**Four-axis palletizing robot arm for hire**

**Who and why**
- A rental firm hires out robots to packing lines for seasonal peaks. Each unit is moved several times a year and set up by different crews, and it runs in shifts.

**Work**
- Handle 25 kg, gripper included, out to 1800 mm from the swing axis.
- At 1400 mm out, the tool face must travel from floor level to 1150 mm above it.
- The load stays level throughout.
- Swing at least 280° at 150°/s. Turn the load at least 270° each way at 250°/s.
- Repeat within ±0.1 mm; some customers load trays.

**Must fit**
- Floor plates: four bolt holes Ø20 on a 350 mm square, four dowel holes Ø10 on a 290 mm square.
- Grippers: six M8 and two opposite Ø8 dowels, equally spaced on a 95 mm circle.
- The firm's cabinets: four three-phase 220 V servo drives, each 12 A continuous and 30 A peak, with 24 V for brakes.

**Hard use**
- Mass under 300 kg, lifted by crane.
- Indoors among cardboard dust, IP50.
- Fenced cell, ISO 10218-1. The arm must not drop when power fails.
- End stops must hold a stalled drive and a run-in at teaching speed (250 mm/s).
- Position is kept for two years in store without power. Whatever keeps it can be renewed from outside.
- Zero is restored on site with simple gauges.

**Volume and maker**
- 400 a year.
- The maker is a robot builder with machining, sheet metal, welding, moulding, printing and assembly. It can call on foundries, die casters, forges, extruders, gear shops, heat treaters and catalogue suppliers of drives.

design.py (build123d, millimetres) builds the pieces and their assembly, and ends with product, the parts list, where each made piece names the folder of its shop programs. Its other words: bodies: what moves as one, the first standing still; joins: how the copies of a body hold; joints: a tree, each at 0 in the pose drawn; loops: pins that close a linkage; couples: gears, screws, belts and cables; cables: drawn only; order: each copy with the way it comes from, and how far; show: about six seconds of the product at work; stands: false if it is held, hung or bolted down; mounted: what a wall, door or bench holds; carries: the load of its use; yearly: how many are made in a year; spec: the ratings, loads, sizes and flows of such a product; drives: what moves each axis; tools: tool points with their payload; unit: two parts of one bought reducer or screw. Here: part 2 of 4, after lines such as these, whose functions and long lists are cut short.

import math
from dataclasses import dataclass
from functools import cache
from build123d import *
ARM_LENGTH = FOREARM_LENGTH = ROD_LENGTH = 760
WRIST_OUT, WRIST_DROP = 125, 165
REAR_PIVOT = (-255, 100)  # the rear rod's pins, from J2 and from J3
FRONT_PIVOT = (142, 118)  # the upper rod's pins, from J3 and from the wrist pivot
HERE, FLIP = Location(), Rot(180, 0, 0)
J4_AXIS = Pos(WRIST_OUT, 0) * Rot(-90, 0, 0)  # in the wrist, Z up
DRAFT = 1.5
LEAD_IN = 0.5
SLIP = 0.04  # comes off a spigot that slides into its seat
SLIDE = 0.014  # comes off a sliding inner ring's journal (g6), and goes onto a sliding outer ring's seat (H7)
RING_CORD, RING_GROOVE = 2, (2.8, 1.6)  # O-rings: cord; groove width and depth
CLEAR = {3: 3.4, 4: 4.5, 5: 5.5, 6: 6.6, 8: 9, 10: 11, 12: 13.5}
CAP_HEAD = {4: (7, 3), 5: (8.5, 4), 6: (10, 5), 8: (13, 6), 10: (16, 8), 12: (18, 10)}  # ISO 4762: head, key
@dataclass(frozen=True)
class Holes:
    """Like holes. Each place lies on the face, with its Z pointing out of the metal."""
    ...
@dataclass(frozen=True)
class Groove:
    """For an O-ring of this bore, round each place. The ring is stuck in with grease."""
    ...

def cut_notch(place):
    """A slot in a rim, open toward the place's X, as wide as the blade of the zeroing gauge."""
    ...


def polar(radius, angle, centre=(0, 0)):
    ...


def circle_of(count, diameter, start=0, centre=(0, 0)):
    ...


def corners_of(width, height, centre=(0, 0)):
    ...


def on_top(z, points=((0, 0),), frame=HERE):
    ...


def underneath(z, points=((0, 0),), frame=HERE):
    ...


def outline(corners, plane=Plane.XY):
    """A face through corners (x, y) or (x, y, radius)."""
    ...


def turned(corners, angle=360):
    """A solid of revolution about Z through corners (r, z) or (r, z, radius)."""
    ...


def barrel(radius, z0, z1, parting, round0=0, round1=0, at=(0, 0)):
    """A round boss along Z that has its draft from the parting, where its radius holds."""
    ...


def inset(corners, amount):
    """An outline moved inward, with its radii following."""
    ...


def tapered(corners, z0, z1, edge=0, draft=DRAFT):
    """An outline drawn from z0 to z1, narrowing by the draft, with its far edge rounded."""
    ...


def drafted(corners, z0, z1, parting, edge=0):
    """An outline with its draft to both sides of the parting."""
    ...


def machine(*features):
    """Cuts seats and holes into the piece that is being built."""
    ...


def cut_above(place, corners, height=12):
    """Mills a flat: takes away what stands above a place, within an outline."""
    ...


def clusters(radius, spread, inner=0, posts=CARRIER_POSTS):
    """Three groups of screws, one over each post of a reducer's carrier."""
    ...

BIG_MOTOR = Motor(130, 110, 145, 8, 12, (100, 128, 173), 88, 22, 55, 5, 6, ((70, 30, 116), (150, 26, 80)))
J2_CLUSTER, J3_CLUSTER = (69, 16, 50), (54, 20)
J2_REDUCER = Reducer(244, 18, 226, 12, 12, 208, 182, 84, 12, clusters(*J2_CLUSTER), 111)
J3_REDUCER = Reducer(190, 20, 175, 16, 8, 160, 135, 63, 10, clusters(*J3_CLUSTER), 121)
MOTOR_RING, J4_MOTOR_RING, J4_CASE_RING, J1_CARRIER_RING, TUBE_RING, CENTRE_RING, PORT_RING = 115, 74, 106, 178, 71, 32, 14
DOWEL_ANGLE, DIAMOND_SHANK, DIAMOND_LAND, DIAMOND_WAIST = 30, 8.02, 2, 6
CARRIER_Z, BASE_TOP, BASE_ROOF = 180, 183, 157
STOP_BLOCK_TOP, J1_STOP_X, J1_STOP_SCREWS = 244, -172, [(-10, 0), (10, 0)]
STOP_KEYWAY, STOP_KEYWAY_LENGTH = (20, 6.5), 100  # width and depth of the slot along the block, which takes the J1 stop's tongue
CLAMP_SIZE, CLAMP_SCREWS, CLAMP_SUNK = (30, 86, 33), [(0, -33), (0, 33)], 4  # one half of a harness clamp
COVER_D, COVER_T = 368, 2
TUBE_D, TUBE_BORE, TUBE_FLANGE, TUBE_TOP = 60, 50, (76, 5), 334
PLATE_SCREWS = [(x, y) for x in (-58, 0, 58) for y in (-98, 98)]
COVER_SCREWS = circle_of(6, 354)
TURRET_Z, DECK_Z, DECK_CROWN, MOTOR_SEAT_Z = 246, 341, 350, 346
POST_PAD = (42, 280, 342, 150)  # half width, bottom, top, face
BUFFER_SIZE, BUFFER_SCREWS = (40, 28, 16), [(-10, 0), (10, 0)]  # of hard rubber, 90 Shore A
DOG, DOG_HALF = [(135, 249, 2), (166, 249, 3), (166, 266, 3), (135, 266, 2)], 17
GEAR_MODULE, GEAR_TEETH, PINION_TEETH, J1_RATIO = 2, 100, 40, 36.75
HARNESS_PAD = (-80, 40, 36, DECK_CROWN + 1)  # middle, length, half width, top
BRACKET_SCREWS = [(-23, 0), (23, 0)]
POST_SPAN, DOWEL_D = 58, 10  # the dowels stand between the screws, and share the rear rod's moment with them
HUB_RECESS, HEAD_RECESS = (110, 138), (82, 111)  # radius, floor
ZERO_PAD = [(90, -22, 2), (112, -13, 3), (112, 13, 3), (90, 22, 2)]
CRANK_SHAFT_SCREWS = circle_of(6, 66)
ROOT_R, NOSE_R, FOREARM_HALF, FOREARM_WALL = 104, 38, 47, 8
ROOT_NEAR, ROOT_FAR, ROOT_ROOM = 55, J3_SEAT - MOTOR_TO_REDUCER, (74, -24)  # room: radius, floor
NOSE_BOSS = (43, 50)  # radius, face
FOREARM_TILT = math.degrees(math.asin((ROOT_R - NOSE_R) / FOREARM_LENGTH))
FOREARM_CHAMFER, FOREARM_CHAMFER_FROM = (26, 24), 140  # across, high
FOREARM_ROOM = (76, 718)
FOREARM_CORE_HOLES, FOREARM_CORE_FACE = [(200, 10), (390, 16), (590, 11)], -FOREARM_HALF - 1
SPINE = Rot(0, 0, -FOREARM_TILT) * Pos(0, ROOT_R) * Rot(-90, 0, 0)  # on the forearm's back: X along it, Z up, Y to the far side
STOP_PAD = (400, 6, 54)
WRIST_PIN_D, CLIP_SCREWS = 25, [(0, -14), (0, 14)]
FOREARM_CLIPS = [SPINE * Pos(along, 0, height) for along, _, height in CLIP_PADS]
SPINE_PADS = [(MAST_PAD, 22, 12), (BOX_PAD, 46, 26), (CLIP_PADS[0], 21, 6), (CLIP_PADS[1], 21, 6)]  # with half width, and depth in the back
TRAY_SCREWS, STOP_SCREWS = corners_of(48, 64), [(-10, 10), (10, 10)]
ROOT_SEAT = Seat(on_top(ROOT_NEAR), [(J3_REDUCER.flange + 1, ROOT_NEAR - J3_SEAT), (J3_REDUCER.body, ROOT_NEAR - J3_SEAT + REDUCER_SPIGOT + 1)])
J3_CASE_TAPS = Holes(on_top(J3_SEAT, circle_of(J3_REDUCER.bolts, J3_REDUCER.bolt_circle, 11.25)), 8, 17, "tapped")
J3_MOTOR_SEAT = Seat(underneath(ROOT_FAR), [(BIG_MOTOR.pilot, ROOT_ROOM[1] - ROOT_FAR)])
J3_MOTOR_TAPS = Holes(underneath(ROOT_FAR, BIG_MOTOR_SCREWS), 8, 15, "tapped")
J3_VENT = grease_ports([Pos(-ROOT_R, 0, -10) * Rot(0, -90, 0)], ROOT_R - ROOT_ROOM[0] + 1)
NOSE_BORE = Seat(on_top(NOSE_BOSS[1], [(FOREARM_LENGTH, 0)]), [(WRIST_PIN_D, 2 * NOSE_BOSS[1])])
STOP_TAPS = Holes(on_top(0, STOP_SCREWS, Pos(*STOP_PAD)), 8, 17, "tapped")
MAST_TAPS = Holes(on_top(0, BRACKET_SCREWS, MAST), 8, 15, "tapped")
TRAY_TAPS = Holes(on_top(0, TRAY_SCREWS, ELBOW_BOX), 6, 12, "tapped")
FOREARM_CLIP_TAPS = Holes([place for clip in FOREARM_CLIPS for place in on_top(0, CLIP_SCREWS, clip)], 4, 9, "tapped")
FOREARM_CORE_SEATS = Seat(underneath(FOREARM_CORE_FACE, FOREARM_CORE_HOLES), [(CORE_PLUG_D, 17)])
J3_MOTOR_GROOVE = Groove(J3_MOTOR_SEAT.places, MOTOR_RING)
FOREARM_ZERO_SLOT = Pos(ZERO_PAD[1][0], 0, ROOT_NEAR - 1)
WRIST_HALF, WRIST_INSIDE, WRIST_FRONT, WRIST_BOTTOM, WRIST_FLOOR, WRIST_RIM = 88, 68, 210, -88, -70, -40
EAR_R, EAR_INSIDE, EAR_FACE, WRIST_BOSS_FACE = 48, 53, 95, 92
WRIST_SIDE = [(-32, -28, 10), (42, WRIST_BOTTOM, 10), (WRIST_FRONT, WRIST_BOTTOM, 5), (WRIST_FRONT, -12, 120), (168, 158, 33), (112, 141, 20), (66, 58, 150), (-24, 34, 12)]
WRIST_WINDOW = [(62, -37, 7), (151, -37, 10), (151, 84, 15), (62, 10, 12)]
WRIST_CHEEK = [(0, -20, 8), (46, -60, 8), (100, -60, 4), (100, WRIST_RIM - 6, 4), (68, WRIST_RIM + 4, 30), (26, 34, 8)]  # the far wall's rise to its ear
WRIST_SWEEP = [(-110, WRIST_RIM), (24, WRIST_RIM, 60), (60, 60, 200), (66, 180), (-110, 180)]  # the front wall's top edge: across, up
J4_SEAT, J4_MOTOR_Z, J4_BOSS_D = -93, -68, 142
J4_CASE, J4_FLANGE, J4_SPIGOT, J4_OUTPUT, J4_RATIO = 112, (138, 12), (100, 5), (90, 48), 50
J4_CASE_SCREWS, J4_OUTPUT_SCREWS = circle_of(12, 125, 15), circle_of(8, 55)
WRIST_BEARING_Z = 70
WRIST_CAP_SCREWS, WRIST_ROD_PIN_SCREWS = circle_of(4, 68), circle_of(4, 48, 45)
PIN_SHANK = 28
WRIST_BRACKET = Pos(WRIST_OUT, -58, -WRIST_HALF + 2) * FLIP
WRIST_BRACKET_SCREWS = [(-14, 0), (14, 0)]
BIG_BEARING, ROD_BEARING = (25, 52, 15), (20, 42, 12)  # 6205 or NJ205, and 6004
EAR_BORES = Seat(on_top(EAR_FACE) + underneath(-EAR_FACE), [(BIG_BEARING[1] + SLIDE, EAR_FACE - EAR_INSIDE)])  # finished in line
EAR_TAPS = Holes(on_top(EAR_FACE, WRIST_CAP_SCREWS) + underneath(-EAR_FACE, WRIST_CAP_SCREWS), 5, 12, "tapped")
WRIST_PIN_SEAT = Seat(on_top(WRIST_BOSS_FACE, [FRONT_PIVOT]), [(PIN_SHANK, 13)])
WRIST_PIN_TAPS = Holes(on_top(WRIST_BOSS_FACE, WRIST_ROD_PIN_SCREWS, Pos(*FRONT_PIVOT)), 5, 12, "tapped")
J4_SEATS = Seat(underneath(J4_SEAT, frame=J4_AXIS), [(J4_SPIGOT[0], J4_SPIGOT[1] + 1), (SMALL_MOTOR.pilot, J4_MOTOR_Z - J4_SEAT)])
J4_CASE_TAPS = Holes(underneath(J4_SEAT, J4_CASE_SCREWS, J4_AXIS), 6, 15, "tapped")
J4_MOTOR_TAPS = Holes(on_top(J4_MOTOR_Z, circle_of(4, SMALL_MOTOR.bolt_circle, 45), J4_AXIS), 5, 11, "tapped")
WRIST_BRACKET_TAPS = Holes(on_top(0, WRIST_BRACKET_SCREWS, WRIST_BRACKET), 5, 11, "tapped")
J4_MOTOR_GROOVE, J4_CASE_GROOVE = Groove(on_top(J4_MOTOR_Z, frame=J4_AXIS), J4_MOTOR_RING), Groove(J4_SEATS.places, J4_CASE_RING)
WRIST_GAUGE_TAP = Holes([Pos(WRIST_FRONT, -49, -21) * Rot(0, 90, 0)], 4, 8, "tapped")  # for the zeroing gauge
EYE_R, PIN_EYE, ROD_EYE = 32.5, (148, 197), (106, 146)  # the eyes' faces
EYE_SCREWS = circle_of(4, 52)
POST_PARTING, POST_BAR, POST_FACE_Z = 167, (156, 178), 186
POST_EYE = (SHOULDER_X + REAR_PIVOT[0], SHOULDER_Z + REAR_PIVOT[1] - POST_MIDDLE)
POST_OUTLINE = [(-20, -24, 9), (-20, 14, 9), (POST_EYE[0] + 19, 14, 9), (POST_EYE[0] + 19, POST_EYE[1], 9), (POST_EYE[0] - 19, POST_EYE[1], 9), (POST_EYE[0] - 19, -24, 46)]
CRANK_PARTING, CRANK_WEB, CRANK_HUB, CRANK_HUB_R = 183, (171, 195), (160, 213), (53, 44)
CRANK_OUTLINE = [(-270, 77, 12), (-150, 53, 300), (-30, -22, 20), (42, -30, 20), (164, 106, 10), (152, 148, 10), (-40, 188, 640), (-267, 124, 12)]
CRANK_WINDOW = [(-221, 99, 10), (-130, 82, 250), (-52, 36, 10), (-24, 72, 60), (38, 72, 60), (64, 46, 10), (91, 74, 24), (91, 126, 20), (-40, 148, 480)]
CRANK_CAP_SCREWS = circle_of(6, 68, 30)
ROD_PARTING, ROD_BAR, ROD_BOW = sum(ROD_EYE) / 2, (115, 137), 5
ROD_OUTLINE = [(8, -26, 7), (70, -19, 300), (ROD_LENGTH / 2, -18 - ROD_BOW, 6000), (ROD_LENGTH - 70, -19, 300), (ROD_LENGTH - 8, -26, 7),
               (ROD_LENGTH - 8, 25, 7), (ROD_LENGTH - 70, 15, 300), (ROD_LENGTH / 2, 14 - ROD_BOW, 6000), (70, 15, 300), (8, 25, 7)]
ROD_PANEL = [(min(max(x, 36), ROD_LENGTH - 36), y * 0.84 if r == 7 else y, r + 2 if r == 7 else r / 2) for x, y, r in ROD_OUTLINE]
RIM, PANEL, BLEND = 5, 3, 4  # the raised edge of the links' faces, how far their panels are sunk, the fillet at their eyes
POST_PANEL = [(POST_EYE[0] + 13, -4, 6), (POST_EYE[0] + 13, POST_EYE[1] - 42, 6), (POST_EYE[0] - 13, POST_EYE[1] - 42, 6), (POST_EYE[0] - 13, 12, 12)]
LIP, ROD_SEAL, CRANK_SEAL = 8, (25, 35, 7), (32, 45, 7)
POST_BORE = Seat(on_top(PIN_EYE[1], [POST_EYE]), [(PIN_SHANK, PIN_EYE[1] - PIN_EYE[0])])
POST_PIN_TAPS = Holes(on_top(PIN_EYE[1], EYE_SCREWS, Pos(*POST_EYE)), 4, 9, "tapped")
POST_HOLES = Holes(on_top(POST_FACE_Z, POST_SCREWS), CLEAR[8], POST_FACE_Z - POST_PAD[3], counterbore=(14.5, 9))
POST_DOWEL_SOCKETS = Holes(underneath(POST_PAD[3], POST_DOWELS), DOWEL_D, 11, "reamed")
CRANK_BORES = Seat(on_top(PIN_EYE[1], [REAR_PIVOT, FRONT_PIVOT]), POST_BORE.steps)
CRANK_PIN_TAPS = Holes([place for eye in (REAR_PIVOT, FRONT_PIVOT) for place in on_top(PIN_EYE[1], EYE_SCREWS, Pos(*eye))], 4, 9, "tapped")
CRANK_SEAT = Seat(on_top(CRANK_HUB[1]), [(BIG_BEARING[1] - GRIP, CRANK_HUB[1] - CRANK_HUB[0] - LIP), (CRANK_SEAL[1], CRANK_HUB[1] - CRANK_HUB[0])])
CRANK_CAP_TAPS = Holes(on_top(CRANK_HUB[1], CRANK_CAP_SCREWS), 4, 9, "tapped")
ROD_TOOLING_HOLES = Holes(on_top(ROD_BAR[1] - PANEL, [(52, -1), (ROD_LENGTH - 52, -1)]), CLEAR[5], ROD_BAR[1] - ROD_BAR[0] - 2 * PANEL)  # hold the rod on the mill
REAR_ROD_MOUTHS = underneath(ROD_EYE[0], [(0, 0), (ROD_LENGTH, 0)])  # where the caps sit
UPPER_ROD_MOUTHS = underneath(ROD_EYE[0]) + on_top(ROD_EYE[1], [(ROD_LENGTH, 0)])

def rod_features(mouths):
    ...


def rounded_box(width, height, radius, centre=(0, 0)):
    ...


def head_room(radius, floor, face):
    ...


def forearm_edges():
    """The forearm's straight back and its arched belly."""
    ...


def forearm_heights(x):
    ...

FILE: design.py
@cache
def forearm_skin(stock=0):
    back, belly = forearm_edges()
    ends = Edge.make_three_point_arc(back @ 0, (-ROOT_R, 0), belly @ 0), Edge.make_three_point_arc(back @ 1, (FOREARM_LENGTH + NOSE_R, 0), belly @ 1)
    side, (across, high) = Face(Wire([back, belly, *ends])), FOREARM_CHAMFER
    with BuildPart() as half:
        extrude(side, FOREARM_HALF, dir=(0, 0, 1), taper=DRAFT)
        fillet(half.edges().group_by(Axis.Z)[-1], 3)
        for k, way in enumerate((1, -1)):
            stations = [FOREARM_CHAMFER_FROM + (FOREARM_LENGTH - 10 - FOREARM_CHAMFER_FROM) * i / 6 for i in range(7)]
            wedges = []
            for x in stations:
                y = forearm_heights(x)[k]
                wedges.append(outline([(y + way * high / 4, FOREARM_HALF - 1.25 * across), (y - way * 1.25 * high, FOREARM_HALF + across / 4), (y + way * high / 4, FOREARM_HALF + across / 4)], Plane.YZ.offset(x)))
            with BuildPart(mode=Mode.SUBTRACT):
                loft(wedges)
                start = (FOREARM_CHAMFER_FROM + 1, forearm_heights(FOREARM_CHAMFER_FROM)[k], FOREARM_HALF)
                split(bisect_by=Plane(start, z_dir=(1, way * 0.55, 0.55)).offset(3).moved(Pos(10, 0, 0)))
    with BuildPart() as skin:
        add(half.part)
        mirror(about=Plane.XY)
        add(barrel(ROOT_R - 3.5, ROOT_FAR - stock, ROOT_NEAR + stock, 0))
        add(barrel(NOSE_BOSS[0], -NOSE_BOSS[1] - stock, NOSE_BOSS[1] + stock, 0, at=(FOREARM_LENGTH, 0)))
        add([barrel(26, FOREARM_CORE_FACE - stock, -18, -18, at=at) for at in FOREARM_CORE_HOLES])
        add(tapered(ZERO_PAD, 26, ROOT_NEAR - 1, 1.5))
        add(tapered(rounded_box(46, 48, 6, STOP_PAD[:2]), 24, STOP_PAD[2] + stock))
        for (middle, length, height), width, sunk in SPINE_PADS:
            add(Rot(0, 0, -FOREARM_TILT) * drafted(rounded_box(length, height + 3 + sunk, 2, (middle, ROOT_R + (height + 3 - sunk) / 2)), -width, width, 0))
    return skin.part


@cache
def forearm_room():
    sections, half, (across, high) = [], FOREARM_HALF - FOREARM_WALL, (c - 4 for c in FOREARM_CHAMFER)
    for i in range(7):
        x = FOREARM_ROOM[0] + (FOREARM_ROOM[1] - FOREARM_ROOM[0]) * i / 6
        top, bottom = (y - way * FOREARM_WALL for y, way in zip(forearm_heights(x), (1, -1)))
        flank = [(bottom, half - across), (bottom + high, half), (top - high, half), (top, half - across)]
        sections.append(outline([(y, z, 8) for y, z in flank] + [(y, -z, 8) for y, z in flank[::-1]], Plane.YZ.offset(x)))
    with BuildPart() as room:
        loft(sections)
        Cylinder(ROOT_R + 1, 2 * FOREARM_HALF, mode=Mode.SUBTRACT)
        for clip in FOREARM_CLIPS:  # metal for the threads
            add(clip * tapered(rounded_box(22, 56, 6), 0, -16, draft=8), mode=Mode.SUBTRACT)
        add(tapered(rounded_box(48, 26, 8, (STOP_PAD[0], STOP_PAD[1] + STOP_SCREWS[0][1])), STOP_PAD[2], STOP_PAD[2] - 26, draft=8), mode=Mode.SUBTRACT)
    return room.part


def make_forearm():
    with BuildPart() as forearm:
        add(forearm_skin())
        add([forearm_room(), head_room(*ROOT_ROOM, ROOT_NEAR + 1)], mode=Mode.SUBTRACT)
        for (middle, length, height), *_ in SPINE_PADS:
            cut_above(SPINE * Pos(middle, 0, height), corners_of(length + 4, 2 * FOREARM_HALF + 4))
        machine(ROOT_SEAT, J3_MOTOR_SEAT, NOSE_BORE, FOREARM_CORE_SEATS)
        machine(J3_CASE_TAPS, J3_MOTOR_TAPS, J3_VENT, STOP_TAPS, MAST_TAPS, TRAY_TAPS, FOREARM_CLIP_TAPS, J3_MOTOR_GROOVE)
        cut_notch(FOREARM_ZERO_SLOT)
    return forearm.part


def creases(part):
    """The edges at which faces meet at an angle."""
    sides = {}
    for face in part.faces():
        for edge in face.edges():
            sides.setdefault(edge, []).append(face.normal_at(edge @ 0.5))
    return [edge for edge, normals in sides.items() if normals[0].get_angle(normals[-1]) > 20]


WRIST_PLAN = Plane((0, 0, 0), x_dir=(1, 0, 0), z_dir=(0, -1, 0))  # X forward, Y to the near side, Z down


@cache
def wrist_skin(stock=0):
    plan = [(-80, -WRIST_HALF), (WRIST_FRONT + 1, -WRIST_HALF, 52), (WRIST_FRONT + 1, 56, 24), (166, WRIST_HALF, 24), (-80, WRIST_HALF)]
    bowl = [(62, -WRIST_INSIDE, 8), (WRIST_FRONT - 15, -WRIST_INSIDE, 34), (WRIST_FRONT - 15, 44, 14), (160, WRIST_INSIDE, 14), (62, WRIST_INSIDE, 8)]
    with BuildPart() as skin:
        add(drafted(WRIST_SIDE, -WRIST_HALF - 4, WRIST_HALF + 4, 0))
        extrude(outline(plan, WRIST_PLAN), 200, both=True, mode=Mode.INTERSECT)
        extrude(outline([(y, z, *r) for z, y, *r in WRIST_SWEEP], Plane.YZ), 260, both=True, mode=Mode.SUBTRACT)
        fillet(creases(skin.part), 3)
        add(tapered(WRIST_CHEEK, -WRIST_INSIDE, 0.5 - WRIST_HALF, 2))
        with BuildPart(mode=Mode.SUBTRACT):
            extrude(outline(bowl, WRIST_PLAN.offset(-WRIST_FLOOR)), 260, dir=(0, 1, 0))
            extrude(outline([(0, -80), (WRIST_FRONT - 14, -80), (WRIST_FRONT - 14, -14, 100), (150, 170), (0, 170)]), 100, both=True, mode=Mode.INTERSECT)
        extrude(outline([(-80, -110), (50, -110), (50, WRIST_RIM - 4, 6), (90, WRIST_RIM - 4), (90, 170), (-80, 170)]), WRIST_INSIDE, both=True, mode=Mode.SUBTRACT)
        add(tapered(WRIST_WINDOW, WRIST_HALF + 1, WRIST_INSIDE - 8, draft=4), mode=Mode.SUBTRACT)
        fillet([edge for edge in skin.edges(Select.NEW) if abs(edge.center().Z - WRIST_HALF) < 0.01], 3)
        ear = barrel(EAR_R + 1, EAR_INSIDE, EAR_FACE + stock, 0, 2)
        add([ear, FLIP * ear, barrel(EYE_R + 2.5, WRIST_INSIDE - 4, WRIST_BOSS_FACE + stock, 0, 2, at=FRONT_PIVOT)])
        add(J4_AXIS * turned([(0, J4_SEAT - stock), (J4_BOSS_D / 2, J4_SEAT - stock), (J4_BOSS_D / 2, WRIST_BOTTOM + 6), (0, WRIST_BOTTOM + 6)]))
        add(J4_AXIS * tapered(rounded_box(88, 88, 8), WRIST_FLOOR - 2, J4_MOTOR_Z + stock))
    return skin.part


WRIST_BRACKET_FLAT = corners_of(54, 80, (0, 0))


def make_wrist():
    with BuildPart() as wrist:
        add(wrist_skin())
        cut_above(WRIST_BRACKET, WRIST_BRACKET_FLAT, 3)
        machine(EAR_BORES, WRIST_PIN_SEAT, J4_SEATS, EAR_TAPS, WRIST_PIN_TAPS, J4_CASE_TAPS, J4_MOTOR_TAPS, WRIST_BRACKET_TAPS)
        machine(J4_MOTOR_GROOVE, J4_CASE_GROOVE, WRIST_GAUGE_TAP)
    return wrist.part


def sink_panels(corners, faces):
    """Sinks a panel into each face of a flat link, which leaves a raised edge."""
    add([tapered(corners, z - way / 2, z + way * PANEL, draft=20) for z, way in zip(faces, (1, -1))], mode=Mode.SUBTRACT)


@cache
def post_skin(stock=0):
    with BuildPart() as skin:
        add(drafted(POST_OUTLINE, *POST_BAR, POST_PARTING, 2.5))
        add(drafted(rounded_box(2 * POST_PAD[0], POST_PAD[2] - POST_PAD[1], 4), POST_PAD[3] - stock, POST_FACE_Z, POST_PARTING))
        add(barrel(EYE_R, PIN_EYE[0] - stock, PIN_EYE[1] + stock, POST_PARTING, at=POST_EYE))
        fillet(skin.edges(Select.NEW), BLEND)
        sink_panels(POST_PANEL, POST_BAR)
    return skin.part


def make_post():
    with BuildPart() as post:
        add(post_skin())
        machine(POST_BORE, POST_PIN_TAPS, POST_HOLES, POST_DOWEL_SOCKETS)
    return post.part


@cache
def crank_skin(stock=0):
    with BuildPart() as skin:
        add(drafted(CRANK_OUTLINE, *CRANK_WEB, CRANK_PARTING, 2.5))
        for z in CRANK_WEB:
            way = math.copysign(1, z - CRANK_PARTING)
            add(tapered(inset(CRANK_WINDOW, -0.7), z + way, CRANK_PARTING, draft=3), mode=Mode.SUBTRACT)
            fillet([edge for edge in skin.edges(Select.NEW) if abs(edge.center().Z - z) < 0.01], 2)
        for eye in (REAR_PIVOT, FRONT_PIVOT):
            add(barrel(EYE_R, PIN_EYE[0] - stock, PIN_EYE[1] + stock, CRANK_PARTING, at=eye))
            fillet(skin.edges(Select.NEW), BLEND)
        for z in CRANK_WEB:
            way = math.copysign(1, z - CRANK_PARTING)
            with BuildPart(mode=Mode.SUBTRACT):
                add(tapered(inset(CRANK_OUTLINE, RIM + 1), z + way / 2, z - way * PANEL, draft=20))
                add(tapered(inset(CRANK_WINDOW, -RIM - 2.5), z - way * (PANEL + 1), z + way, draft=20), mode=Mode.SUBTRACT)
                add([Pos(*eye, CRANK_PARTING) * Solid.make_cylinder(EYE_R + RIM + 2, 40, Plane.XY.offset(-20)) for eye in (REAR_PIVOT, FRONT_PIVOT)], mode=Mode.SUBTRACT)
        add(barrel(CRANK_HUB_R[0], CRANK_WEB[0] - 1, CRANK_WEB[1] + 2, CRANK_PARTING, 2, 2))
        add(barrel(CRANK_HUB_R[1], CRANK_HUB[0] - stock, CRANK_HUB[1] + stock, CRANK_PARTING))
    return skin.part


def make_crank():
    with BuildPart() as crank:
        add(crank_skin())
        machine(CRANK_SEAT, CRANK_BORES, CRANK_PIN_TAPS, CRANK_CAP_TAPS)
    return crank.part


@cache
def rod_skin(stock=0):
    with BuildPart() as skin:
        add(drafted(ROD_OUTLINE, *ROD_BAR, ROD_PARTING, 2))
        for x in (0, ROD_LENGTH):
            add(barrel(EYE_R, ROD_EYE[0] - stock, ROD_EYE[1] + stock, ROD_PARTING, at=(x, 0)))
            fillet(skin.edges(Select.NEW), BLEND)
        sink_panels(inset(ROD_PANEL, RIM), ROD_BAR)
    return skin.part


def make_rear_rod():
    with BuildPart() as rod:
        add(rod_skin())
        machine(*rod_features(REAR_ROD_MOUTHS), ROD_TOOLING_HOLES)
    return rod.part


def make_upper_rod():
    with BuildPart() as rod:
        add(rod_skin())
        machine(*rod_features(UPPER_ROD_MOUTHS), ROD_TOOLING_HOLES)
    return rod.part


# ================================================================ Turned pieces
@dataclass(frozen=True)
class Round:
    """A turned blank along Z from start: outside and inside as steps (diameter, to z); inside 0 is solid. nose: a cone at the end, (radial, long)."""

    start: float
    outside: list
    inside: list = ()
    nose: tuple = ()

    @property
    def end(self):
        return self.outside[-1][1]

    def edge(self, steps, way):
        """(r, z) along the outside (way 1) or the inside (way -1), with every corner that stands out broken."""
        corners, z0 = [], self.start
        for k, (d, z1) in enumerate(steps):
            r = d / 2
            proud = [d and (not 0 <= j < len(steps) or way * (d - steps[j][0]) > 2 * LEAD_IN) for j in (k - 1, k + 1)]
            corners += [(r - way * LEAD_IN, z0), (r, z0 + LEAD_IN)] if proud[0] else [(r, z0)]
            corners += [(r, z1 - LEAD_IN), (r - way * LEAD_IN, z1)] if proud[1] else [(r, z1)]
            z0 = z1
        if self.nose and way > 0:
            corners[-2:] = [(r, z1 - self.nose[1]), (r - self.nose[0], z1)]
        return corners

    def section(self):
        return outline(self.edge(self.outside, 1) + self.edge(self.inside or [(0, self.end)], -1)[::-1], Plane.XZ)


def spacer(outside, shaft, length):
    return Round(0, [(outside, length)], [(shaft + 0.15, length)])


def turned_piece(blank, *holes):
    with BuildPart() as piece:
        revolve(blank.section(), Axis.Z)
        if holes:
            machine(*holes)
    return piece.part


# In rod eyes and crank hub the outer rings are pressed against a lip and a sleeve; the inner rings slide on, and an end screw clamps them and their spacer.
# The press tool's pilot centres the spacer, and the rings then hold it.
END_FLOAT = 0.2
# A rod eye's pieces are measured from the face that its cap sits on
EYE_WIDTH, CAP_SPIGOT, EYE_GAP = ROD_EYE[1] - ROD_EYE[0], 4, PIN_EYE[0] - ROD_EYE[1]
ROD_BEARINGS_AT = (-CAP_SPIGOT - ROD_BEARING[2], LIP - EYE_WIDTH)
PIN_TIP = [(ROD_SEAL[0], ROD_BEARINGS_AT[1]), (ROD_BEARING[0] - SLIDE, -CAP_SPIGOT - 0.5)]
PIN_FLANGE_Z, PIN_FLANGE_T, COLLAR_Z = ROD_EYE[0] - PIN_EYE[1], 5, WRIST_BOSS_FACE - ROD_EYE[1]
ROD_PIN = Round(PIN_FLANGE_Z - PIN_FLANGE_T, [(62, PIN_FLANGE_Z), (PIN_SHANK - SLIP, -EYE_WIDTH - EYE_GAP), *PIN_TIP])
WRIST_ROD_PIN = Round(COLLAR_Z - 12, [(PIN_SHANK - SLIP, COLLAR_Z), (64, -EYE_WIDTH - EYE_GAP), *PIN_TIP])
PIN_END_TAP = Holes(on_top(ROD_PIN.end), 6, 16, "tapped")

ROD_PIN_HOLES = Holes(underneath(ROD_PIN.start, EYE_SCREWS), CLEAR[4], PIN_FLANGE_T)
ROD_PIN_JACKS = Holes(underneath(ROD_PIN.start, circle_of(2, 46, 45)), 4, PIN_FLANGE_T, "tapped through")
COLLAR_HOLES = Holes(on_top(-EYE_WIDTH - EYE_GAP, WRIST_ROD_PIN_SCREWS), CLEAR[5], -EYE_WIDTH - EYE_GAP - COLLAR_Z, counterbore=(9.5, 6))
ROD_CAP = Round(END_FLOAT - CAP_SPIGOT, [(ROD_BEARING[1] - SLIP, 0), (62, 4), (43, 10)], [(35, 7), (0, 10)])
ROD_CAP_HOLES = Holes(on_top(4, EYE_SCREWS), CLEAR[4], 4)
ROD_SPACER = spacer(26, ROD_BEARING[0], ROD_BEARINGS_AT[0] - ROD_BEARINGS_AT[1] - ROD_BEARING[2])
ROD_SLEEVE = Round(0, [(ROD_BEARING[1] - 0.15, ROD_SPACER.end)], [(36, ROD_SPACER.end)])
PIN_WASHER = Round(0, [(25, 3)], [(CLEAR[6], 3)])
SHAFT_WASHER = Round(0, [(31, 4)], [(CLEAR[6], 4)])

# The crank hub's pieces, from the face that its cap sits on
HUB_WIDTH, HUB_SPIGOT, CRANK_SHAFT_Z = CRANK_HUB[1] - CRANK_HUB[0], 8, HEAD_RECESS[1] - CRANK_HUB[1]
CRANK_BEARINGS_AT = (-HUB_SPIGOT - BIG_BEARING[2], LIP - HUB_WIDTH)
CRANK_SHAFT = Round(CRANK_SHAFT_Z - 5, [(30 - SLIP, CRANK_SHAFT_Z), (86, CRANK_SHAFT_Z + 12), (44, -HUB_WIDTH - 3), (CRANK_SEAL[0], CRANK_BEARINGS_AT[1]), (BIG_BEARING[0] - SLIDE, -HUB_SPIGOT - 0.5)])
CRANK_SHAFT_HOLES = Holes(on_top(CRANK_SHAFT_Z + 12, CRANK_SHAFT_SCREWS), CLEAR[8], 12)
CRANK_SHAFT_TAP = Holes(on_top(CRANK_SHAFT.end), 6, 16, "tapped")
CRANK_CAP = Round(END_FLOAT - HUB_SPIGOT, [(BIG_BEARING[1] - SLIP, 0), (82, 8)], [(44, 4), (0, 8)])
CRANK_CAP_HOLES = Holes(on_top(8, CRANK_CAP_SCREWS), CLEAR[4], 8, counterbore=(8, 4.5))
CRANK_CAP_CENTRE = Holes(on_top(8), 5, 2, "flat")
CRANK_SPACER = spacer(32, BIG_BEARING[0], CRANK_BEARINGS_AT[0] - CRANK_BEARINGS_AT[1] - BIG_BEARING[2])
CRANK_SLEEVE = Round(0, [(BIG_BEARING[1] - 0.15, CRANK_SPACER.end)], [(45, CRANK_SPACER.end)])

# The wrist pivot: the pin slides in up to its collar, and the end screws clamp nose, spacer and inner rings to it.
# The sealed bearings slide into the ears, and shims under the caps set the end play.
WRIST_SHIM = (42, 0.5)  # bore, thickness
WRIST_PIN_END = WRIST_BEARING_Z + BIG_BEARING[2]
WRIST_COLLAR = 32
WRIST_PIN = Round(0.5 - WRIST_PIN_END, [(WRIST_PIN_D - SLIDE, NOSE_BOSS[1]), (WRIST_COLLAR, WRIST_BEARING_Z), (WRIST_PIN_D - SLIDE, WRIST_PIN_END - 0.5)])
WRIST_PIN_END_TAPS = Holes(on_top(WRIST_PIN.end) + underneath(WRIST_PIN.start), 6, 16, "tapped")
WRIST_SPACER = spacer(WRIST_COLLAR, WRIST_PIN_D, WRIST_BEARING_Z - NOSE_BOSS[1])
WRIST_CAP = Round(WRIST_PIN_END + WRIST_SHIM[1] - EAR_FACE, [(BIG_BEARING[1] - SLIP, 0), (92, 8)], [(44, 3), (0, 8)])
WRIST_CAP_HOLES = Holes(on_top(8, WRIST_CAP_SCREWS), CLEAR[5], 8, countersink=11.2)
WRIST_CAP_JACKS = Holes(on_top(8, circle_of(2, 68, 135)), 5, 8, "tapped through")

FLANGE_T, FLANGE_RECESS, FLANGE_PILOT = WRIST_DROP + J4_SEAT - J4_OUTPUT[1], 4, 26
TOOL_FLANGE = Round(0, [(112, FLANGE_T), (FLANGE_PILOT - SLIP, FLANGE_T + 4)], [(75, FLANGE_RECESS), (0, FLANGE_T + 4)])
TOOL_CIRCLE = circle_of(8, 95)
TOOL_TAPS = Holes(underneath(0, [p for k, p in enumerate(TOOL_CIRCLE) if k % 4 != 2]), 8, 15, "tapped")
TOOL_DOWELS = Holes(underneath(0, TOOL_CIRCLE[2::4]), 8, 12, "reamed")
FLANGE_HOLES = Holes(underneath(FLANGE_RECESS, J4_OUTPUT_SCREWS), CLEAR[10], FLANGE_T - FLANGE_RECESS, counterbore=(17.5, 10))
FLANGE_GROOVE, FLANGE_ZERO_SLOT = Groove(on_top(FLANGE_T), CENTRE_RING), Pos(TOOL_FLANGE.outside[0][0] / 2, 0, FLANGE_T)

# J1 gears and cable tube, at their heights in the product
# The tube's ring lies on a ledge of its flange, and a 20 degree nose opens the lip of its seal.
CABLE_TUBE = Round(BASE_ROOF, [(TUBE_D + 0.06, CARRIER_Z - TUBE_FLANGE[1]), (TUBE_FLANGE[0], CARRIER_Z - RING_GROOVE[1]), (TUBE_RING, CARRIER_Z - 0.1), (TUBE_D, TUBE_TOP)], [(TUBE_BORE, TUBE_TOP)], (2.2, 6))
# The backlash is the pair's, half off each wheel. A gear shop grinds off what the quench adds to the flanks, which no machine here can
GEAR_Z, GEAR_WEB, GEAR_WIDTH, GEAR_BORE, BACKLASH = 282, 8, 18, 86, 0.2
GEAR_SCREWS = circle_of(6, 104)
GEAR_NOSE = (5, 3)  # a cone over the teeth's upper ends leads the pinion into mesh
CENTRE_GEAR = Round(GEAR_Z, [(GEAR_MODULE * (GEAR_TEETH + 2), GEAR_Z + GEAR_WIDTH)], [(GEAR_BORE, GEAR_Z + GEAR_WEB), (172, GEAR_Z + GEAR_WIDTH)], GEAR_NOSE)
GEAR_HOLES = Holes(on_top(GEAR_Z + GEAR_WEB, GEAR_SCREWS), CLEAR[6], GEAR_WEB)
PINION_TOP, PINION_WASHER_Z = MOTOR_SEAT_Z - BIG_MOTOR.shoulder, MOTOR_SEAT_Z - BIG_MOTOR.shaft_length - 1
PINION = Round(GEAR_Z - 1, [(GEAR_MODULE * (PINION_TEETH + 2), GEAR_Z + GEAR_WIDTH + 1), (42, PINION_TOP)], [(33, PINION_WASHER_Z), (BIG_MOTOR.shaft, PINION_TOP)])
KEY_PROUD, KEYWAY_CLEAR = 2.5, 0.3


def make_rod_pin():
    return turned_piece(ROD_PIN, PIN_END_TAP, ROD_PIN_HOLES, ROD_PIN_JACKS)


def make_wrist_rod_pin():
    return turned_piece(WRIST_ROD_PIN, PIN_END_TAP, COLLAR_HOLES)


def make_rod_cap():
    return turned_piece(ROD_CAP, ROD_CAP_HOLES)


def make_rod_spacer():
    return turned_piece(ROD_SPACER)


def make_rod_sleeve():
    return turned_piece(ROD_SLEEVE)


def make_pin_washer():
    return turned_piece(PIN_WASHER)


def make_shaft_washer():
    return turned_piece(SHAFT_WASHER)


def make_crank_shaft():
    return turned_piece(CRANK_SHAFT, CRANK_SHAFT_HOLES, CRANK_SHAFT_TAP)


def make_crank_cap():
    return turned_piece(CRANK_CAP, CRANK_CAP_HOLES, CRANK_CAP_CENTRE)


def make_crank_spacer():
    return turned_piece(CRANK_SPACER)


def make_crank_sleeve():
    return turned_piece(CRANK_SLEEVE)


def make_wrist_pin():
    return turned_piece(WRIST_PIN, WRIST_PIN_END_TAPS)


def make_wrist_spacer():
    return turned_piece(WRIST_SPACER)


def make_wrist_cap():
    return turned_piece(WRIST_CAP, WRIST_CAP_HOLES, WRIST_CAP_JACKS)


def make_tool_flange():
    with BuildPart() as flange:
        revolve(TOOL_FLANGE.section(), Axis.Z)
        machine(TOOL_TAPS, TOOL_DOWELS, FLANGE_HOLES, FLANGE_GROOVE)
        cut_notch(FLANGE_ZERO_SLOT)
    return flange.part


def make_cable_tube():
    return turned_piece(CABLE_TUBE)


def tooth_gaps(teeth, z):
    """The gaps of a 20 degree involute wheel that has a tooth on +X."""
    pitch, pressure = GEAR_MODULE * teeth / 2, math.radians(20)
    root, involute = pitch - 1.25 * GEAR_MODULE, lambda a: math.tan(a) - a

    def flank(radius, side, wider=0.0):
        half = (math.pi * GEAR_MODULE + BACKLASH) / (4 * pitch) - involute(pressure) + involute(math.acos(min(pitch * math.cos(pressure) / radius, 1)))
        return polar(radius, side * math.degrees(half + wider / radius))

    edges = []
    for side in (1, -1):
        edges.append(Edge.make_three_point_arc(flank(pitch + 1.1 * GEAR_MODULE, side), flank(pitch, side), flank(root + 0.8, side)))
        edges.append(Edge.make_three_point_arc(flank(root + 0.8, side), flank(root + 0.25, side, -0.16), flank(root, side, -0.55)))
    edges += [Edge.make_line(edges[0] @ 0, edges[2] @ 0), Edge.make_line(edges[1] @ 1, edges[3] @ 1)]
    gap = Face(Wire(edges))
    return [Pos(0, 0, z) * Rot(0, 0, 360 * (k + 0.5) / teeth) * gap for k in range(teeth)]


def cut_keyway(motor, z0, z1):
    """DIN 6885 keyway, toward +X."""
    reach = motor.shaft / 2 + KEY_PROUD + KEYWAY_CLEAR
    extrude(outline(corners_of(reach, motor.key, (reach / 2, 0)), Plane.XY.offset(z0)), z1 - z0, mode=Mode.SUBTRACT)


def make_centre_gear():
    with BuildPart() as gear:
        revolve(CENTRE_GEAR.section(), Axis.Z)
        machine(GEAR_HOLES)
        extrude(tooth_gaps(GEAR_TEETH, GEAR_Z - 1), GEAR_WIDTH + 2, dir=(0, 0, 1), clean=False, mode=Mode.SUBTRACT)
    return gear.part


def make_pinion():
    with BuildPart() as pinion:
        revolve(PINION.section(), Axis.Z)
        cut_keyway(BIG_MOTOR, PINION.start, PINION.end)
        extrude(tooth_gaps(PINION_TEETH, GEAR_Z - 2), GEAR_WIDTH + 4, dir=(0, 0, 1), clean=False, mode=Mode.SUBTRACT)
    return pinion.part


# ================================================================ Sheet pieces
BRACKET_T, BRACKET_WIDTH, PLATE_T, TRAY_T, LID_T = 5, 76, 5, 2, 1.5
SADDLE_SIZE, SADDLE_WINDOW, SADDLE_SCREWS = (BRACKET_WIDTH, 32, 26), (36, 17), [(-28, 0), (28, 0)]
ARM_BRACKET_PATH = [(-16, 0), (18, 0), (56, 68), (99, 68)]
ARM_SADDLE = Pos(0, 80, ARM_BRACKET_PATH[-1][1] + BRACKET_T)
TURRET_BRACKET_HEIGHT, MAST_HEIGHT, STAND_FOOT, STAND_REACH = 63, 156, 20, 61
MAST_TIE_HOLES = Holes([Pos(x, -STAND_FOOT + BRACKET_T, z) * Rot(-90, 0, 0) for x in (-20, 20) for z in (50, 95)], 5.5, BRACKET_T)
FOOT_HOLES = Holes(on_top(BRACKET_T, BRACKET_SCREWS), CLEAR[8], BRACKET_T)
WRIST_BRACKET_WIDTH, WRIST_BRACKET_PATH = 50, [(13, 0), (-141, 0), (-141, -50)]
WRIST_CLIP = Pos(0, WRIST_BRACKET_PATH[1][0] - BRACKET_T, -28) * Rot(90, 0, 0)
WRIST_BRACKET_HOLES = Holes(on_top(BRACKET_T, [*WRIST_BRACKET_SCREWS, (-12, -95), (12, -95)]), CLEAR[5], BRACKET_T)
WRIST_CLIP_TAPS = Holes(on_top(0, CLIP_SCREWS, WRIST_CLIP), 4, BRACKET_T, "tapped through")
CLAMP_HEIGHT = 21  # of the turret's harness clamp above its bracket's foot
HARNESS_BRACKET_PATH = [(-16, 0), (-HARNESS_PAD[0] - CLAMP_SIZE[2], 0), (-HARNESS_PAD[0] - CLAMP_SIZE[2], CLAMP_HEIGHT + CLAMP_SIZE[0] / 2)]
CLAMP_SEAT = Pos(0, HARNESS_BRACKET_PATH[1][0], CLAMP_HEIGHT) * Rot(-90, 0, 90)
CLAMP_TAPS = Holes(on_top(0, CLAMP_SCREWS, CLAMP_SEAT), 6, BRACKET_T, "tapped through")
# A hard plate under each cluster of a carrier's screws spreads their preload on the cast arm, to under 150 MPa.
CLUSTER_T, J2_PLATE_RIM, J3_PLATE_WIDTH = 5, 13, 21

BOX_ENDS, LID_HALF, LID_SHOULDER, LID_TOP, TRAY_LIP = (-75, 119), 80, 96, 116, 24
LID_CHAMFER = LID_TOP - LID_SHOULDER
BOX_FRONT, BOX_REAR = Pos(BOX_ENDS[1], 0, 0) * Rot(90, 90, 0), Pos(BOX_ENDS[0], 0, 0) * Rot(90, -90, 0)  # Y up, Z out of the box
LID_SCREWS = [Pos(x, side * (LID_HALF - LID_T), 14) * Rot(-90 * side, 0, 0) for side in (1, -1) for x in (-46, 77)]
AIR_OUTLETS, GROMMET_HOLE = [(x, 46) for x in (-37, 0, 37)], 24
REAR_GROMMET_HOLE = 32  # lets a plug pass beside the cable that is already in
GROMMETS = on_top(0, [(0, 22)], BOX_FRONT) + on_top(0, [(-18, 72), (-50, 34)], BOX_REAR)
JUNCTIONS = [Pos(43, side * 38, TRAY_T) for side in (1, -1)]  # power, signals
JUNCTION_SCREWS, BOX_EARTH_STUD, LID_EARTH_STUD = [(0, -26), (0, 26)], (86, 60), (70, 38)
JUNCTION_PEG, PEG_D = (7, 8), 3  # mirrored on the two junctions, so that each fits one place and one way round
CLINCH_SHANK, STUD_D = 5.4, 5  # of the M4 nuts and M5 studs that are pressed into sheet

PLATE_SIZE, CONNECTOR_AT, CONNECTOR_CUTOUT = (140, 214), (8, 13), (56, 78)  # on the base's back face: up, across
CONNECTOR_SCREWS = corners_of(60, 106, CONNECTOR_AT)
BOARD_SIZE, BOARD_AT, BOARD_T, STANDOFF = (84, 34), (0, 69), 1.6, 10
BOARD_SCREWS = corners_of(76, 26)
BATTERY_AT, BATTERY_SCREWS, HOLDER_D = (0, -68), [(-26, 0), (26, 0)], 32
AIR_INLET, EARTH_STUD = (-43, -28), (-43, 30)
RATING_PLATE = (86, 68, 0.6)


def bend_radius(t):
    return 1.5 * t if t > 3 else t


def strip(path, t, plane):
    """The section of bent sheet: one face follows the path, the other lies t to its left."""
    points, near, far = [Vector(*p) for p in path], [], []
    for k, here in enumerate(points):
        into, on = (here - points[k - 1] if k else points[1] - here).normalized(), (points[k + 1] - here if k + 1 < len(points) else here - points[k - 1]).normalized()
        other, turn = here + Vector(0, 0, 1).cross(into + on) * (t / (1 + into.dot(on))), into.cross(on).Z
        near.append((here.X, here.Y, 0 if abs(turn) < 1e-6 else bend_radius(t) + t * (turn > 0)))
        far.append((other.X, other.Y, 0 if abs(turn) < 1e-6 else bend_radius(t) + t * (turn < 0)))
    return outline(near + far[::-1], plane)


def saddle_taps(place):
    return Holes(on_top(0, SADDLE_SCREWS, place), 5, BRACKET_T, "tapped through")


def stand_top(height):
    return Pos(0, 18 - STAND_REACH, height)


def make_arm_bracket():
    with BuildPart() as bracket:
        extrude(strip(ARM_BRACKET_PATH, BRACKET_T, Plane.YZ), BRACKET_WIDTH / 2, both=True)
        fillet(bracket.edges().filter_by(Axis.Z).group_by(Axis.Y)[0], 8)
        machine(FOOT_HOLES, saddle_taps(ARM_SADDLE))
    return bracket.part


def stand(height, *holes):
    with BuildPart() as bracket:
        path = [(-STAND_REACH, height - BRACKET_T), (-STAND_FOOT, height - BRACKET_T), (-STAND_FOOT, 0), (16, 0)]
        extrude(strip(path, BRACKET_T, Plane.YZ), BRACKET_WIDTH / 2, both=True)
        machine(FOOT_HOLES, saddle_taps(stand_top(height)), *holes)
    return bracket.part


def make_turret_bracket():
    return stand(TURRET_BRACKET_HEIGHT)


def make_mast():
    return stand(MAST_HEIGHT, MAST_TIE_HOLES)


def make_wrist_bracket():
    with BuildPart() as bracket:
        extrude(strip(WRIST_BRACKET_PATH[::-1], BRACKET_T, Plane.YZ), WRIST_BRACKET_WIDTH / 2, both=True)
        machine(WRIST_BRACKET_HOLES, WRIST_CLIP_TAPS)
    return bracket.part


def make_harness_bracket():
    with BuildPart() as bracket:
        extrude(strip(HARNESS_BRACKET_PATH, BRACKET_T, Plane.YZ), CLAMP_SIZE[1] / 2, both=True)
        machine(FOOT_HOLES, CLAMP_TAPS)
    return bracket.part


def cluster_holes(reducer, cluster):
    """One cluster, about its reducer's axis, on +X."""
    return Holes(on_top(CLUSTER_T, clusters(*cluster, posts=[0])), CLEAR[reducer.output_screw], CLUSTER_T)


J2_PLATE_HOLES, J3_PLATE_HOLES = cluster_holes(J2_REDUCER, J2_CLUSTER), cluster_holes(J3_REDUCER, J3_CLUSTER)


def make_j2_cluster_plate():
    with BuildPart() as plate:
        extrude(outline(inset([(*screw, 0) for screw in clusters(*J2_CLUSTER, posts=[0])], -J2_PLATE_RIM)), CLUSTER_T, dir=(0, 0, 1))
        machine(J2_PLATE_HOLES)
    return plate.part


def make_j3_cluster_plate():
    radius, spread = J3_CLUSTER
    with BuildPart() as plate:
        with BuildSketch():
            SlotArc(Edge.make_three_point_arc(*(polar(radius, a) for a in (-spread, 0, spread))), J3_PLATE_WIDTH)
        extrude(amount=CLUSTER_T)
        machine(J3_PLATE_HOLES)
    return plate.part


LID_NUT_HOLES = Holes(LID_SCREWS, CLINCH_SHANK, TRAY_T)
TERMINAL_NUT_HOLES = Holes([place for junction in JUNCTIONS for place in on_top(0, JUNCTION_SCREWS, junction)], CLINCH_SHANK, TRAY_T)

PEG_HOLES = Holes([junction * Pos(JUNCTION_PEG[0], side * JUNCTION_PEG[1]) for junction, side in zip(JUNCTIONS, (1, -1))], CLEAR[PEG_D], TRAY_T)


def make_box_tray():
    (rear, front), half, bend = BOX_ENDS, LID_HALF - LID_T, 2 * TRAY_T
    top, shoulder = LID_TOP - LID_T - 0.5, LID_SHOULDER - 1.5
    wall = [(half - bend, bend + 1), (half - 0.5, bend + 5), (half - 0.5, shoulder), (half - 0.5 - top + shoulder, top)]
    with BuildPart() as tray:
        extrude(strip([(rear, bend + 1), (rear, 0), (front, 0), (front, bend + 1)], TRAY_T, Plane.XZ), half - bend, both=True)
        extrude(strip([(-half, TRAY_LIP), (-half, 0), (half, 0), (half, TRAY_LIP)], TRAY_T, Plane.YZ.offset(rear + bend)), front - rear - 2 * bend, dir=(1, 0, 0))
        for end in (BOX_FRONT, BOX_REAR):
            extrude(end * outline(wall + [(-x, y) for x, y in wall[::-1]]), TRAY_T, dir=-Plane(end).z_dir)
        extrude(BOX_FRONT * outline(rounded_box(40, 5, 2, (-20, 95))), TRAY_T, dir=(-1, 0, 0), mode=Mode.SUBTRACT)  # cable tie slot
        machine(Holes(on_top(TRAY_T, TRAY_SCREWS), CLEAR[6], TRAY_T), Holes(on_top(0, AIR_OUTLETS, BOX_FRONT), 12.5, TRAY_T),
                Holes(GROMMETS[:1], GROMMET_HOLE, TRAY_T), Holes(GROMMETS[1:], REAR_GROMMET_HOLE, TRAY_T),
                LID_NUT_HOLES, TERMINAL_NUT_HOLES, PEG_HOLES, Holes(on_top(TRAY_T, [BOX_EARTH_STUD]), STUD_D, TRAY_T))
    return tray.part


def make_box_cover():
    side = [(LID_HALF, 2), (LID_HALF, LID_SHOULDER), (LID_HALF - LID_CHAMFER, LID_TOP)]
    with BuildPart() as cover:
        extrude(strip(side + [(-y, z) for y, z in side[::-1]], LID_T, Plane.YZ.offset(BOX_ENDS[0])), BOX_ENDS[1] - BOX_ENDS[0], dir=(1, 0, 0))
        machine(Holes([place * Pos(0, 0, LID_T) for place in LID_SCREWS], CLEAR[4], LID_T), Holes(on_top(LID_TOP, [LID_EARTH_STUD]), STUD_D, LID_T))
    return cover.part


def make_bottom_cover():
    with BuildPart() as cover:
        with BuildSketch():
            Circle(COVER_D / 2)
        extrude(amount=COVER_T)
        machine(Holes(on_top(COVER_T, COVER_SCREWS), CLEAR[5], COVER_T))
    return cover.part


BOARD_POSTS = [(BOARD_AT[0] + x, BOARD_AT[1] + y) for x, y in BOARD_SCREWS]
CONNECTOR_TAPS = Holes(on_top(PLATE_T, CONNECTOR_SCREWS), 5, PLATE_T, "tapped through")
BATTERY_TAPS = Holes(on_top(PLATE_T, BATTERY_SCREWS, Pos(*BATTERY_AT)), 3, PLATE_T, "tapped through")
STANDOFF_TAPS = Holes(underneath(0, BOARD_POSTS), 3, PLATE_T, "tapped through")
EARTH_HOLE = Holes(underneath(0, [EARTH_STUD]), STUD_D, PLATE_T)


def make_connector_plate():
    with BuildPart() as plate:
        with BuildSketch():
            RectangleRounded(*PLATE_SIZE, 10)
            with Locations(CONNECTOR_AT):
                RectangleRounded(*CONNECTOR_CUTOUT, 4, mode=Mode.SUBTRACT)
            with Locations(BATTERY_AT):
                Circle(HOLDER_D / 2 + 0.25, mode=Mode.SUBTRACT)
        extrude(amount=PLATE_T)
        machine(Holes(on_top(PLATE_T, PLATE_SCREWS), CLEAR[5], PLATE_T), Holes(on_top(PLATE_T, [AIR_INLET]), 12.5, PLATE_T), CONNECTOR_TAPS, BATTERY_TAPS, STANDOFF_TAPS, EARTH_HOLE)
    return plate.part


def make_rating_plate():
    with BuildPart() as plate:
        with BuildSketch():
            RectangleRounded(*RATING_PLATE[:2], 3)
        extrude(amount=RATING_PLATE[2])
    return plate.part


def make_battery_board():
    with BuildPart() as board:
        with BuildSketch():
            Rectangle(*BOARD_SIZE)
            with Locations(BOARD_SCREWS):
                Circle(1.6, mode=Mode.SUBTRACT)
        extrude(amount=BOARD_T)
    return board.part


# ================================================================ Milled and moulded pieces
SADDLE_HOLES = Holes(on_top(SADDLE_SIZE[2], SADDLE_SCREWS), CLEAR[5], SADDLE_SIZE[2], counterbore=(9.5, 6))
STOP_WIDTH, STOP_LEG, STOP_ARM, STOP_LOW, STOP_HIGH = 40, 15, (-5, 94), -22, 20  # arm: top, reach
STOP_BUFFER = Pos(0, STOP_ARM[0], ROD_PARTING - STOP_PAD[2]) * Rot(-90, 0, 90)
STOP_HOLES = Holes(on_top(STOP_LEG, STOP_SCREWS), CLEAR[8], STOP_LEG)
STOP_BUFFER_TAPS = Holes(on_top(0, BUFFER_SCREWS, STOP_BUFFER), 5, 11, "tapped")
BUFFER_PLATE = (36, 24, 3)  # moulded in, for the screws to bear on
# The J1 stop is a steel wedge, keyed into the base, in a jacket of hard rubber whose flanks meet the dog squarely
J1_STOP_ANGLE, J1_STOP_HALF, J1_STOP_HEIGHT, J1_TONGUE = 163, 22, 19, (STOP_KEYWAY[0] - 0.1, 6)
J1_BUFFER_T, J1_BUFFER_ENDS = 16, 3
J1_STOP_HOLES = Holes(on_top(J1_STOP_HEIGHT, J1_STOP_SCREWS), CLEAR[10], J1_STOP_HEIGHT + J1_TONGUE[1], counterbore=(17.5, 11))
SQUEEZE = 0.3  # of rubber in a clamp, each side
CABLE_PLUG_LIP = (62, 7)  # on the turret it shuts the J1 bore
SADDLE_LANES = [(0, 11), (-12, 8), (12, 6)]  # across and diameter: power trunk, signal trunk, air
# Across the J1 tube, x, y and diameter: J1 power and encoder, J2 power and encoder, power trunk, signal trunk, air
CABLE_SLOTS = [(-13, 10, 10), (-16, -1, 6), (13, 10, 10), (16, -1, 6), (0, -16, 11), (-11, -11, 8), (11, -11, 6)]


def make_saddle():
    with BuildPart() as saddle:
        Box(*SADDLE_SIZE, align=(Align.CENTER, Align.CENTER, Align.MIN))
        Box(SADDLE_WINDOW[0], SADDLE_SIZE[1], SADDLE_WINDOW[1], align=(Align.CENTER, Align.CENTER, Align.MIN), mode=Mode.SUBTRACT)
        machine(SADDLE_HOLES)
    return saddle.part


def make_stop_bracket():
    top, reach = STOP_ARM
    with BuildPart() as bracket:
        extrude(outline([(STOP_LOW, 0), (STOP_HIGH, 0), (STOP_HIGH, STOP_LEG), (top, STOP_LEG), (top, reach), (STOP_LOW, reach)], Plane.YZ), STOP_WIDTH / 2, both=True)
        machine(STOP_HOLES, STOP_BUFFER_TAPS)
    return bracket.part


def j1_wedge(half, behind):
    """A plan whose flanks lie so far behind the dog's face at the end of its travel."""
    turn = math.radians(180 - J1_STOP_ANGLE)
    flank = [(x, (x - J1_STOP_X) * math.tan(turn) - (DOG_HALF + behind) / math.cos(turn)) for x in (-half, half)]
    return flank + [(x, -y) for x, y in flank[::-1]]


J1_STOP_PLAN = j1_wedge(J1_STOP_HALF, J1_BUFFER_T)


def make_j1_stop():
    with BuildPart() as stop:
        extrude(outline(J1_STOP_PLAN), J1_STOP_HEIGHT, dir=(0, 0, 1))
        Box(2 * J1_STOP_HALF, *J1_TONGUE, align=(Align.CENTER, Align.CENTER, Align.MAX))
        machine(J1_STOP_HOLES)
    return stop.part


def make_j1_buffer():
    with BuildPart() as buffer:
        add(tapered([(*corner, 2) for corner in j1_wedge(J1_STOP_HALF + J1_BUFFER_ENDS, 0)], 0, J1_STOP_HEIGHT, draft=1))
        extrude(outline(J1_STOP_PLAN), J1_STOP_HEIGHT, dir=(0, 0, 1), mode=Mode.SUBTRACT)
    return buffer.part


def make_buffer_plate():
    with BuildPart() as plate:
        with BuildSketch():
            RectangleRounded(*BUFFER_PLATE[:2], 3)
        extrude(amount=BUFFER_PLATE[2])
        machine(Holes(on_top(BUFFER_PLATE[2], BUFFER_SCREWS), CLEAR[5], BUFFER_PLATE[2]))
    return plate.part


def make_buffer():
    with BuildPart() as buffer:
        add(tapered(rounded_box(*BUFFER_SIZE[:2], 4), 0, BUFFER_SIZE[2], 1.5, 2))
        extrude(outline(rounded_box(*BUFFER_PLATE[:2], 3)), BUFFER_PLATE[2], dir=(0, 0, 1), mode=Mode.SUBTRACT)
        add([barrel(5, 0, BUFFER_SIZE[2] + 1, BUFFER_SIZE[2], at=screw) for screw in BUFFER_SCREWS], mode=Mode.SUBTRACT)
    return buffer.part


def make_cable_plug():
    """Grips the cables in a harness clamp. The fitter slits it from the rim to each hole"""
    (lip, lip_t), r, length = CABLE_PLUG_LIP, TUBE_BORE / 2 + SQUEEZE, CLAMP_SIZE[0]
    with BuildPart() as plug:
        add(turned([(0, -lip_t), (lip / 2, -lip_t), (lip / 2, 0), (r, 0), (r, length), (0, length)]))
        machine(*(Holes(on_top(length, [(x, y)]), d, length + lip_t) for x, y, d in CABLE_SLOTS))
    return plug.part


def make_saddle_liner():
    """Grips the trunks in a saddle's window, and is slit like the cable plug. It comes with the harness"""
    with BuildPart() as liner:
        with BuildSketch():
            RectangleRounded(*(side + 2 * SQUEEZE for side in SADDLE_WINDOW), 1)
        extrude(amount=SADDLE_SIZE[1])
        machine(*(Holes(on_top(SADDLE_SIZE[1], [(lane, 0)]), d, SADDLE_SIZE[1]) for lane, d in SADDLE_LANES))
    return liner.part


# ================================================================ Bought parts
def plain(start, outside, inside=()):
    """Steps (diameter, to z) as a solid, without broken edges."""
    trace = lambda steps: [(d / 2, z) for k, (d, to) in enumerate(steps) for z in (steps[k - 1][1] if k else start, to)]
    return turned(trace(outside) + trace(inside or [(0, outside[-1][1])])[::-1])


def hexagon(across_flats, z):
    return outline(circle_of(6, across_flats / math.cos(math.pi / 6)), Plane.XY.offset(z))


def screw(head, d, length, key):
    """A head's outline (r, z) on a plain shank, with its hexagon socket."""
    with BuildPart() as part:
        add(turned([(0, -length), (d / 2 - d / 12, -length), (d / 2, d / 12 - length), *head, (0, head[-1][1])]))
        extrude(hexagon(key, head[-1][1]), -0.55 * key, mode=Mode.SUBTRACT)
    return part.part


@cache
def cap_screw(d, length):
    head, key = CAP_HEAD[d]
    return screw([(d / 2, 0), (head / 2, 0), (head / 2, 0.9 * d), (0.45 * head, d)], d, length, key)


@cache
def button_screw(d, length):
    return screw([(d / 2, 0), (0.95 * d, 0), (0.95 * d, 0.1 * d), (0.75 * d, 0.35 * d), (0.42 * d, 0.55 * d)], d, length, {3: 2, 4: 2.5, 5: 3}[d])


@cache
def countersunk_screw(d, length):
    return screw([(d / 2, -0.62 * d), (1.12 * d, 0)], d, length, 0.6 * d)


@cache
def grease_plug():
    return screw([(5, 0)], 10, 8, 5)


def dowel():
    r = DOWEL_D / 2
    return turned([(0, 0), (r - 0.8, 0), (r, 0.8), (r, 19.2), (r - 0.8, 20), (0, 20)])


def diamond_pin():
    """A round shank to press in, and a sliding head that is relieved toward both ends of X."""
    shank, r = DIAMOND_SHANK / 2, (8 - SLIP) / 2
    relief = [(DIAMOND_LAND / 2, r), (DIAMOND_WAIST / 2, 0), (DIAMOND_LAND / 2, -r), (r + 1, -r), (r + 1, r)]
    with BuildPart() as pin:
        add(turned([(0, 0), (3.2, 0), (shank, 0.8), (shank, 10), (r, 10), (r, 18), (3.2, 20), (0, 20)]))
        extrude([Rot(0, 0, side) * outline(relief, Plane.XY.offset(10)) for side in (0, 180)], 10, dir=(0, 0, 1), mode=Mode.SUBTRACT)
    return pin.part


def wrist_shim():
    return plain(0, [(BIG_BEARING[1] - 0.1, WRIST_SHIM[1])], [WRIST_SHIM])


def bearing_rings(bore, outside, width):
    race = bore + 0.32 * (outside - bore)
    return plain(0, [(race, width)], [(bore, width)]), plain(0, [(outside, width)], [(race + 0.5, width)])


def lip_seal(shaft, outside, width):
    r, big = shaft / 2, outside / 2
    return turned([(r + 1, 0), (big, 0), (big, width), (big - 1.2, width), (big - 1.2, 1.5), (r + 2, 1.5), (r + 2, width - 1), (r, width - 1.5), (r, width - 2.5)])


def o_ring(bore):
    return Solid.make_torus((bore + RING_CORD) / 2, RING_CORD / 2)


def spigot_groove(d, z):
    width, depth = RING_GROOVE
    return plain(z - width / 2, [(d + 2, z + width / 2)], [(d - 2 * depth, z + width / 2)])


def spigot_ring(d):
    return round(d - 2 * RING_GROOVE[1], 1)


RING_SINK = RING_GROOVE[1] - RING_CORD / 2
SPIGOT_RING_Z = 3.5


def rings(groove, frame=HERE):
    """The O-ring in each of these grooves."""
    ring = o_ring(groove.bore)
    return [frame * place * Pos(0, 0, -RING_SINK) * ring for place in groove.places]


def motor_section(motor, corner):
    """The square frame, with its corners scooped for the screws."""
    half = motor.frame / 2
    quarter = [(half, half - corner), (half - corner / 2 - 3, half - corner), (half - corner, half - corner / 2 - 3), (half - corner, half)]
    return [polar(math.hypot(x, y), math.degrees(math.atan2(y, x)) + 90 * k) for k in range(4) for x, y in quarter]


def add_plug(plug, seat):
    """A mated plug toward -Y."""
    behind, d, reach = plug
    frame = Pos(0, 0, -behind) * Rot(90, 0, 0)
    extrude(frame * outline(rounded_box(1.3 * d, 1.3 * d, 3), Plane.XY.offset(seat - 8)), reach - 0.7 * d - seat + 8)
    add(frame * plain(reach - 0.7 * d, [(0.8 * d, reach - 0.55 * d), (d, reach - 0.3 * d), (0.9 * d, reach - 0.2 * d), (d, reach)]))


def rotor_steps(motor):
    stator, brake, encoder = motor.ends
    return [(9, -brake), (motor.shaft - 2, 12 - stator), (motor.frame / 2, -motor.flange - 10), (motor.shaft + 6, motor.shoulder)]


def key_length(motor):
    return 32 if motor is BIG_MOTOR else 20
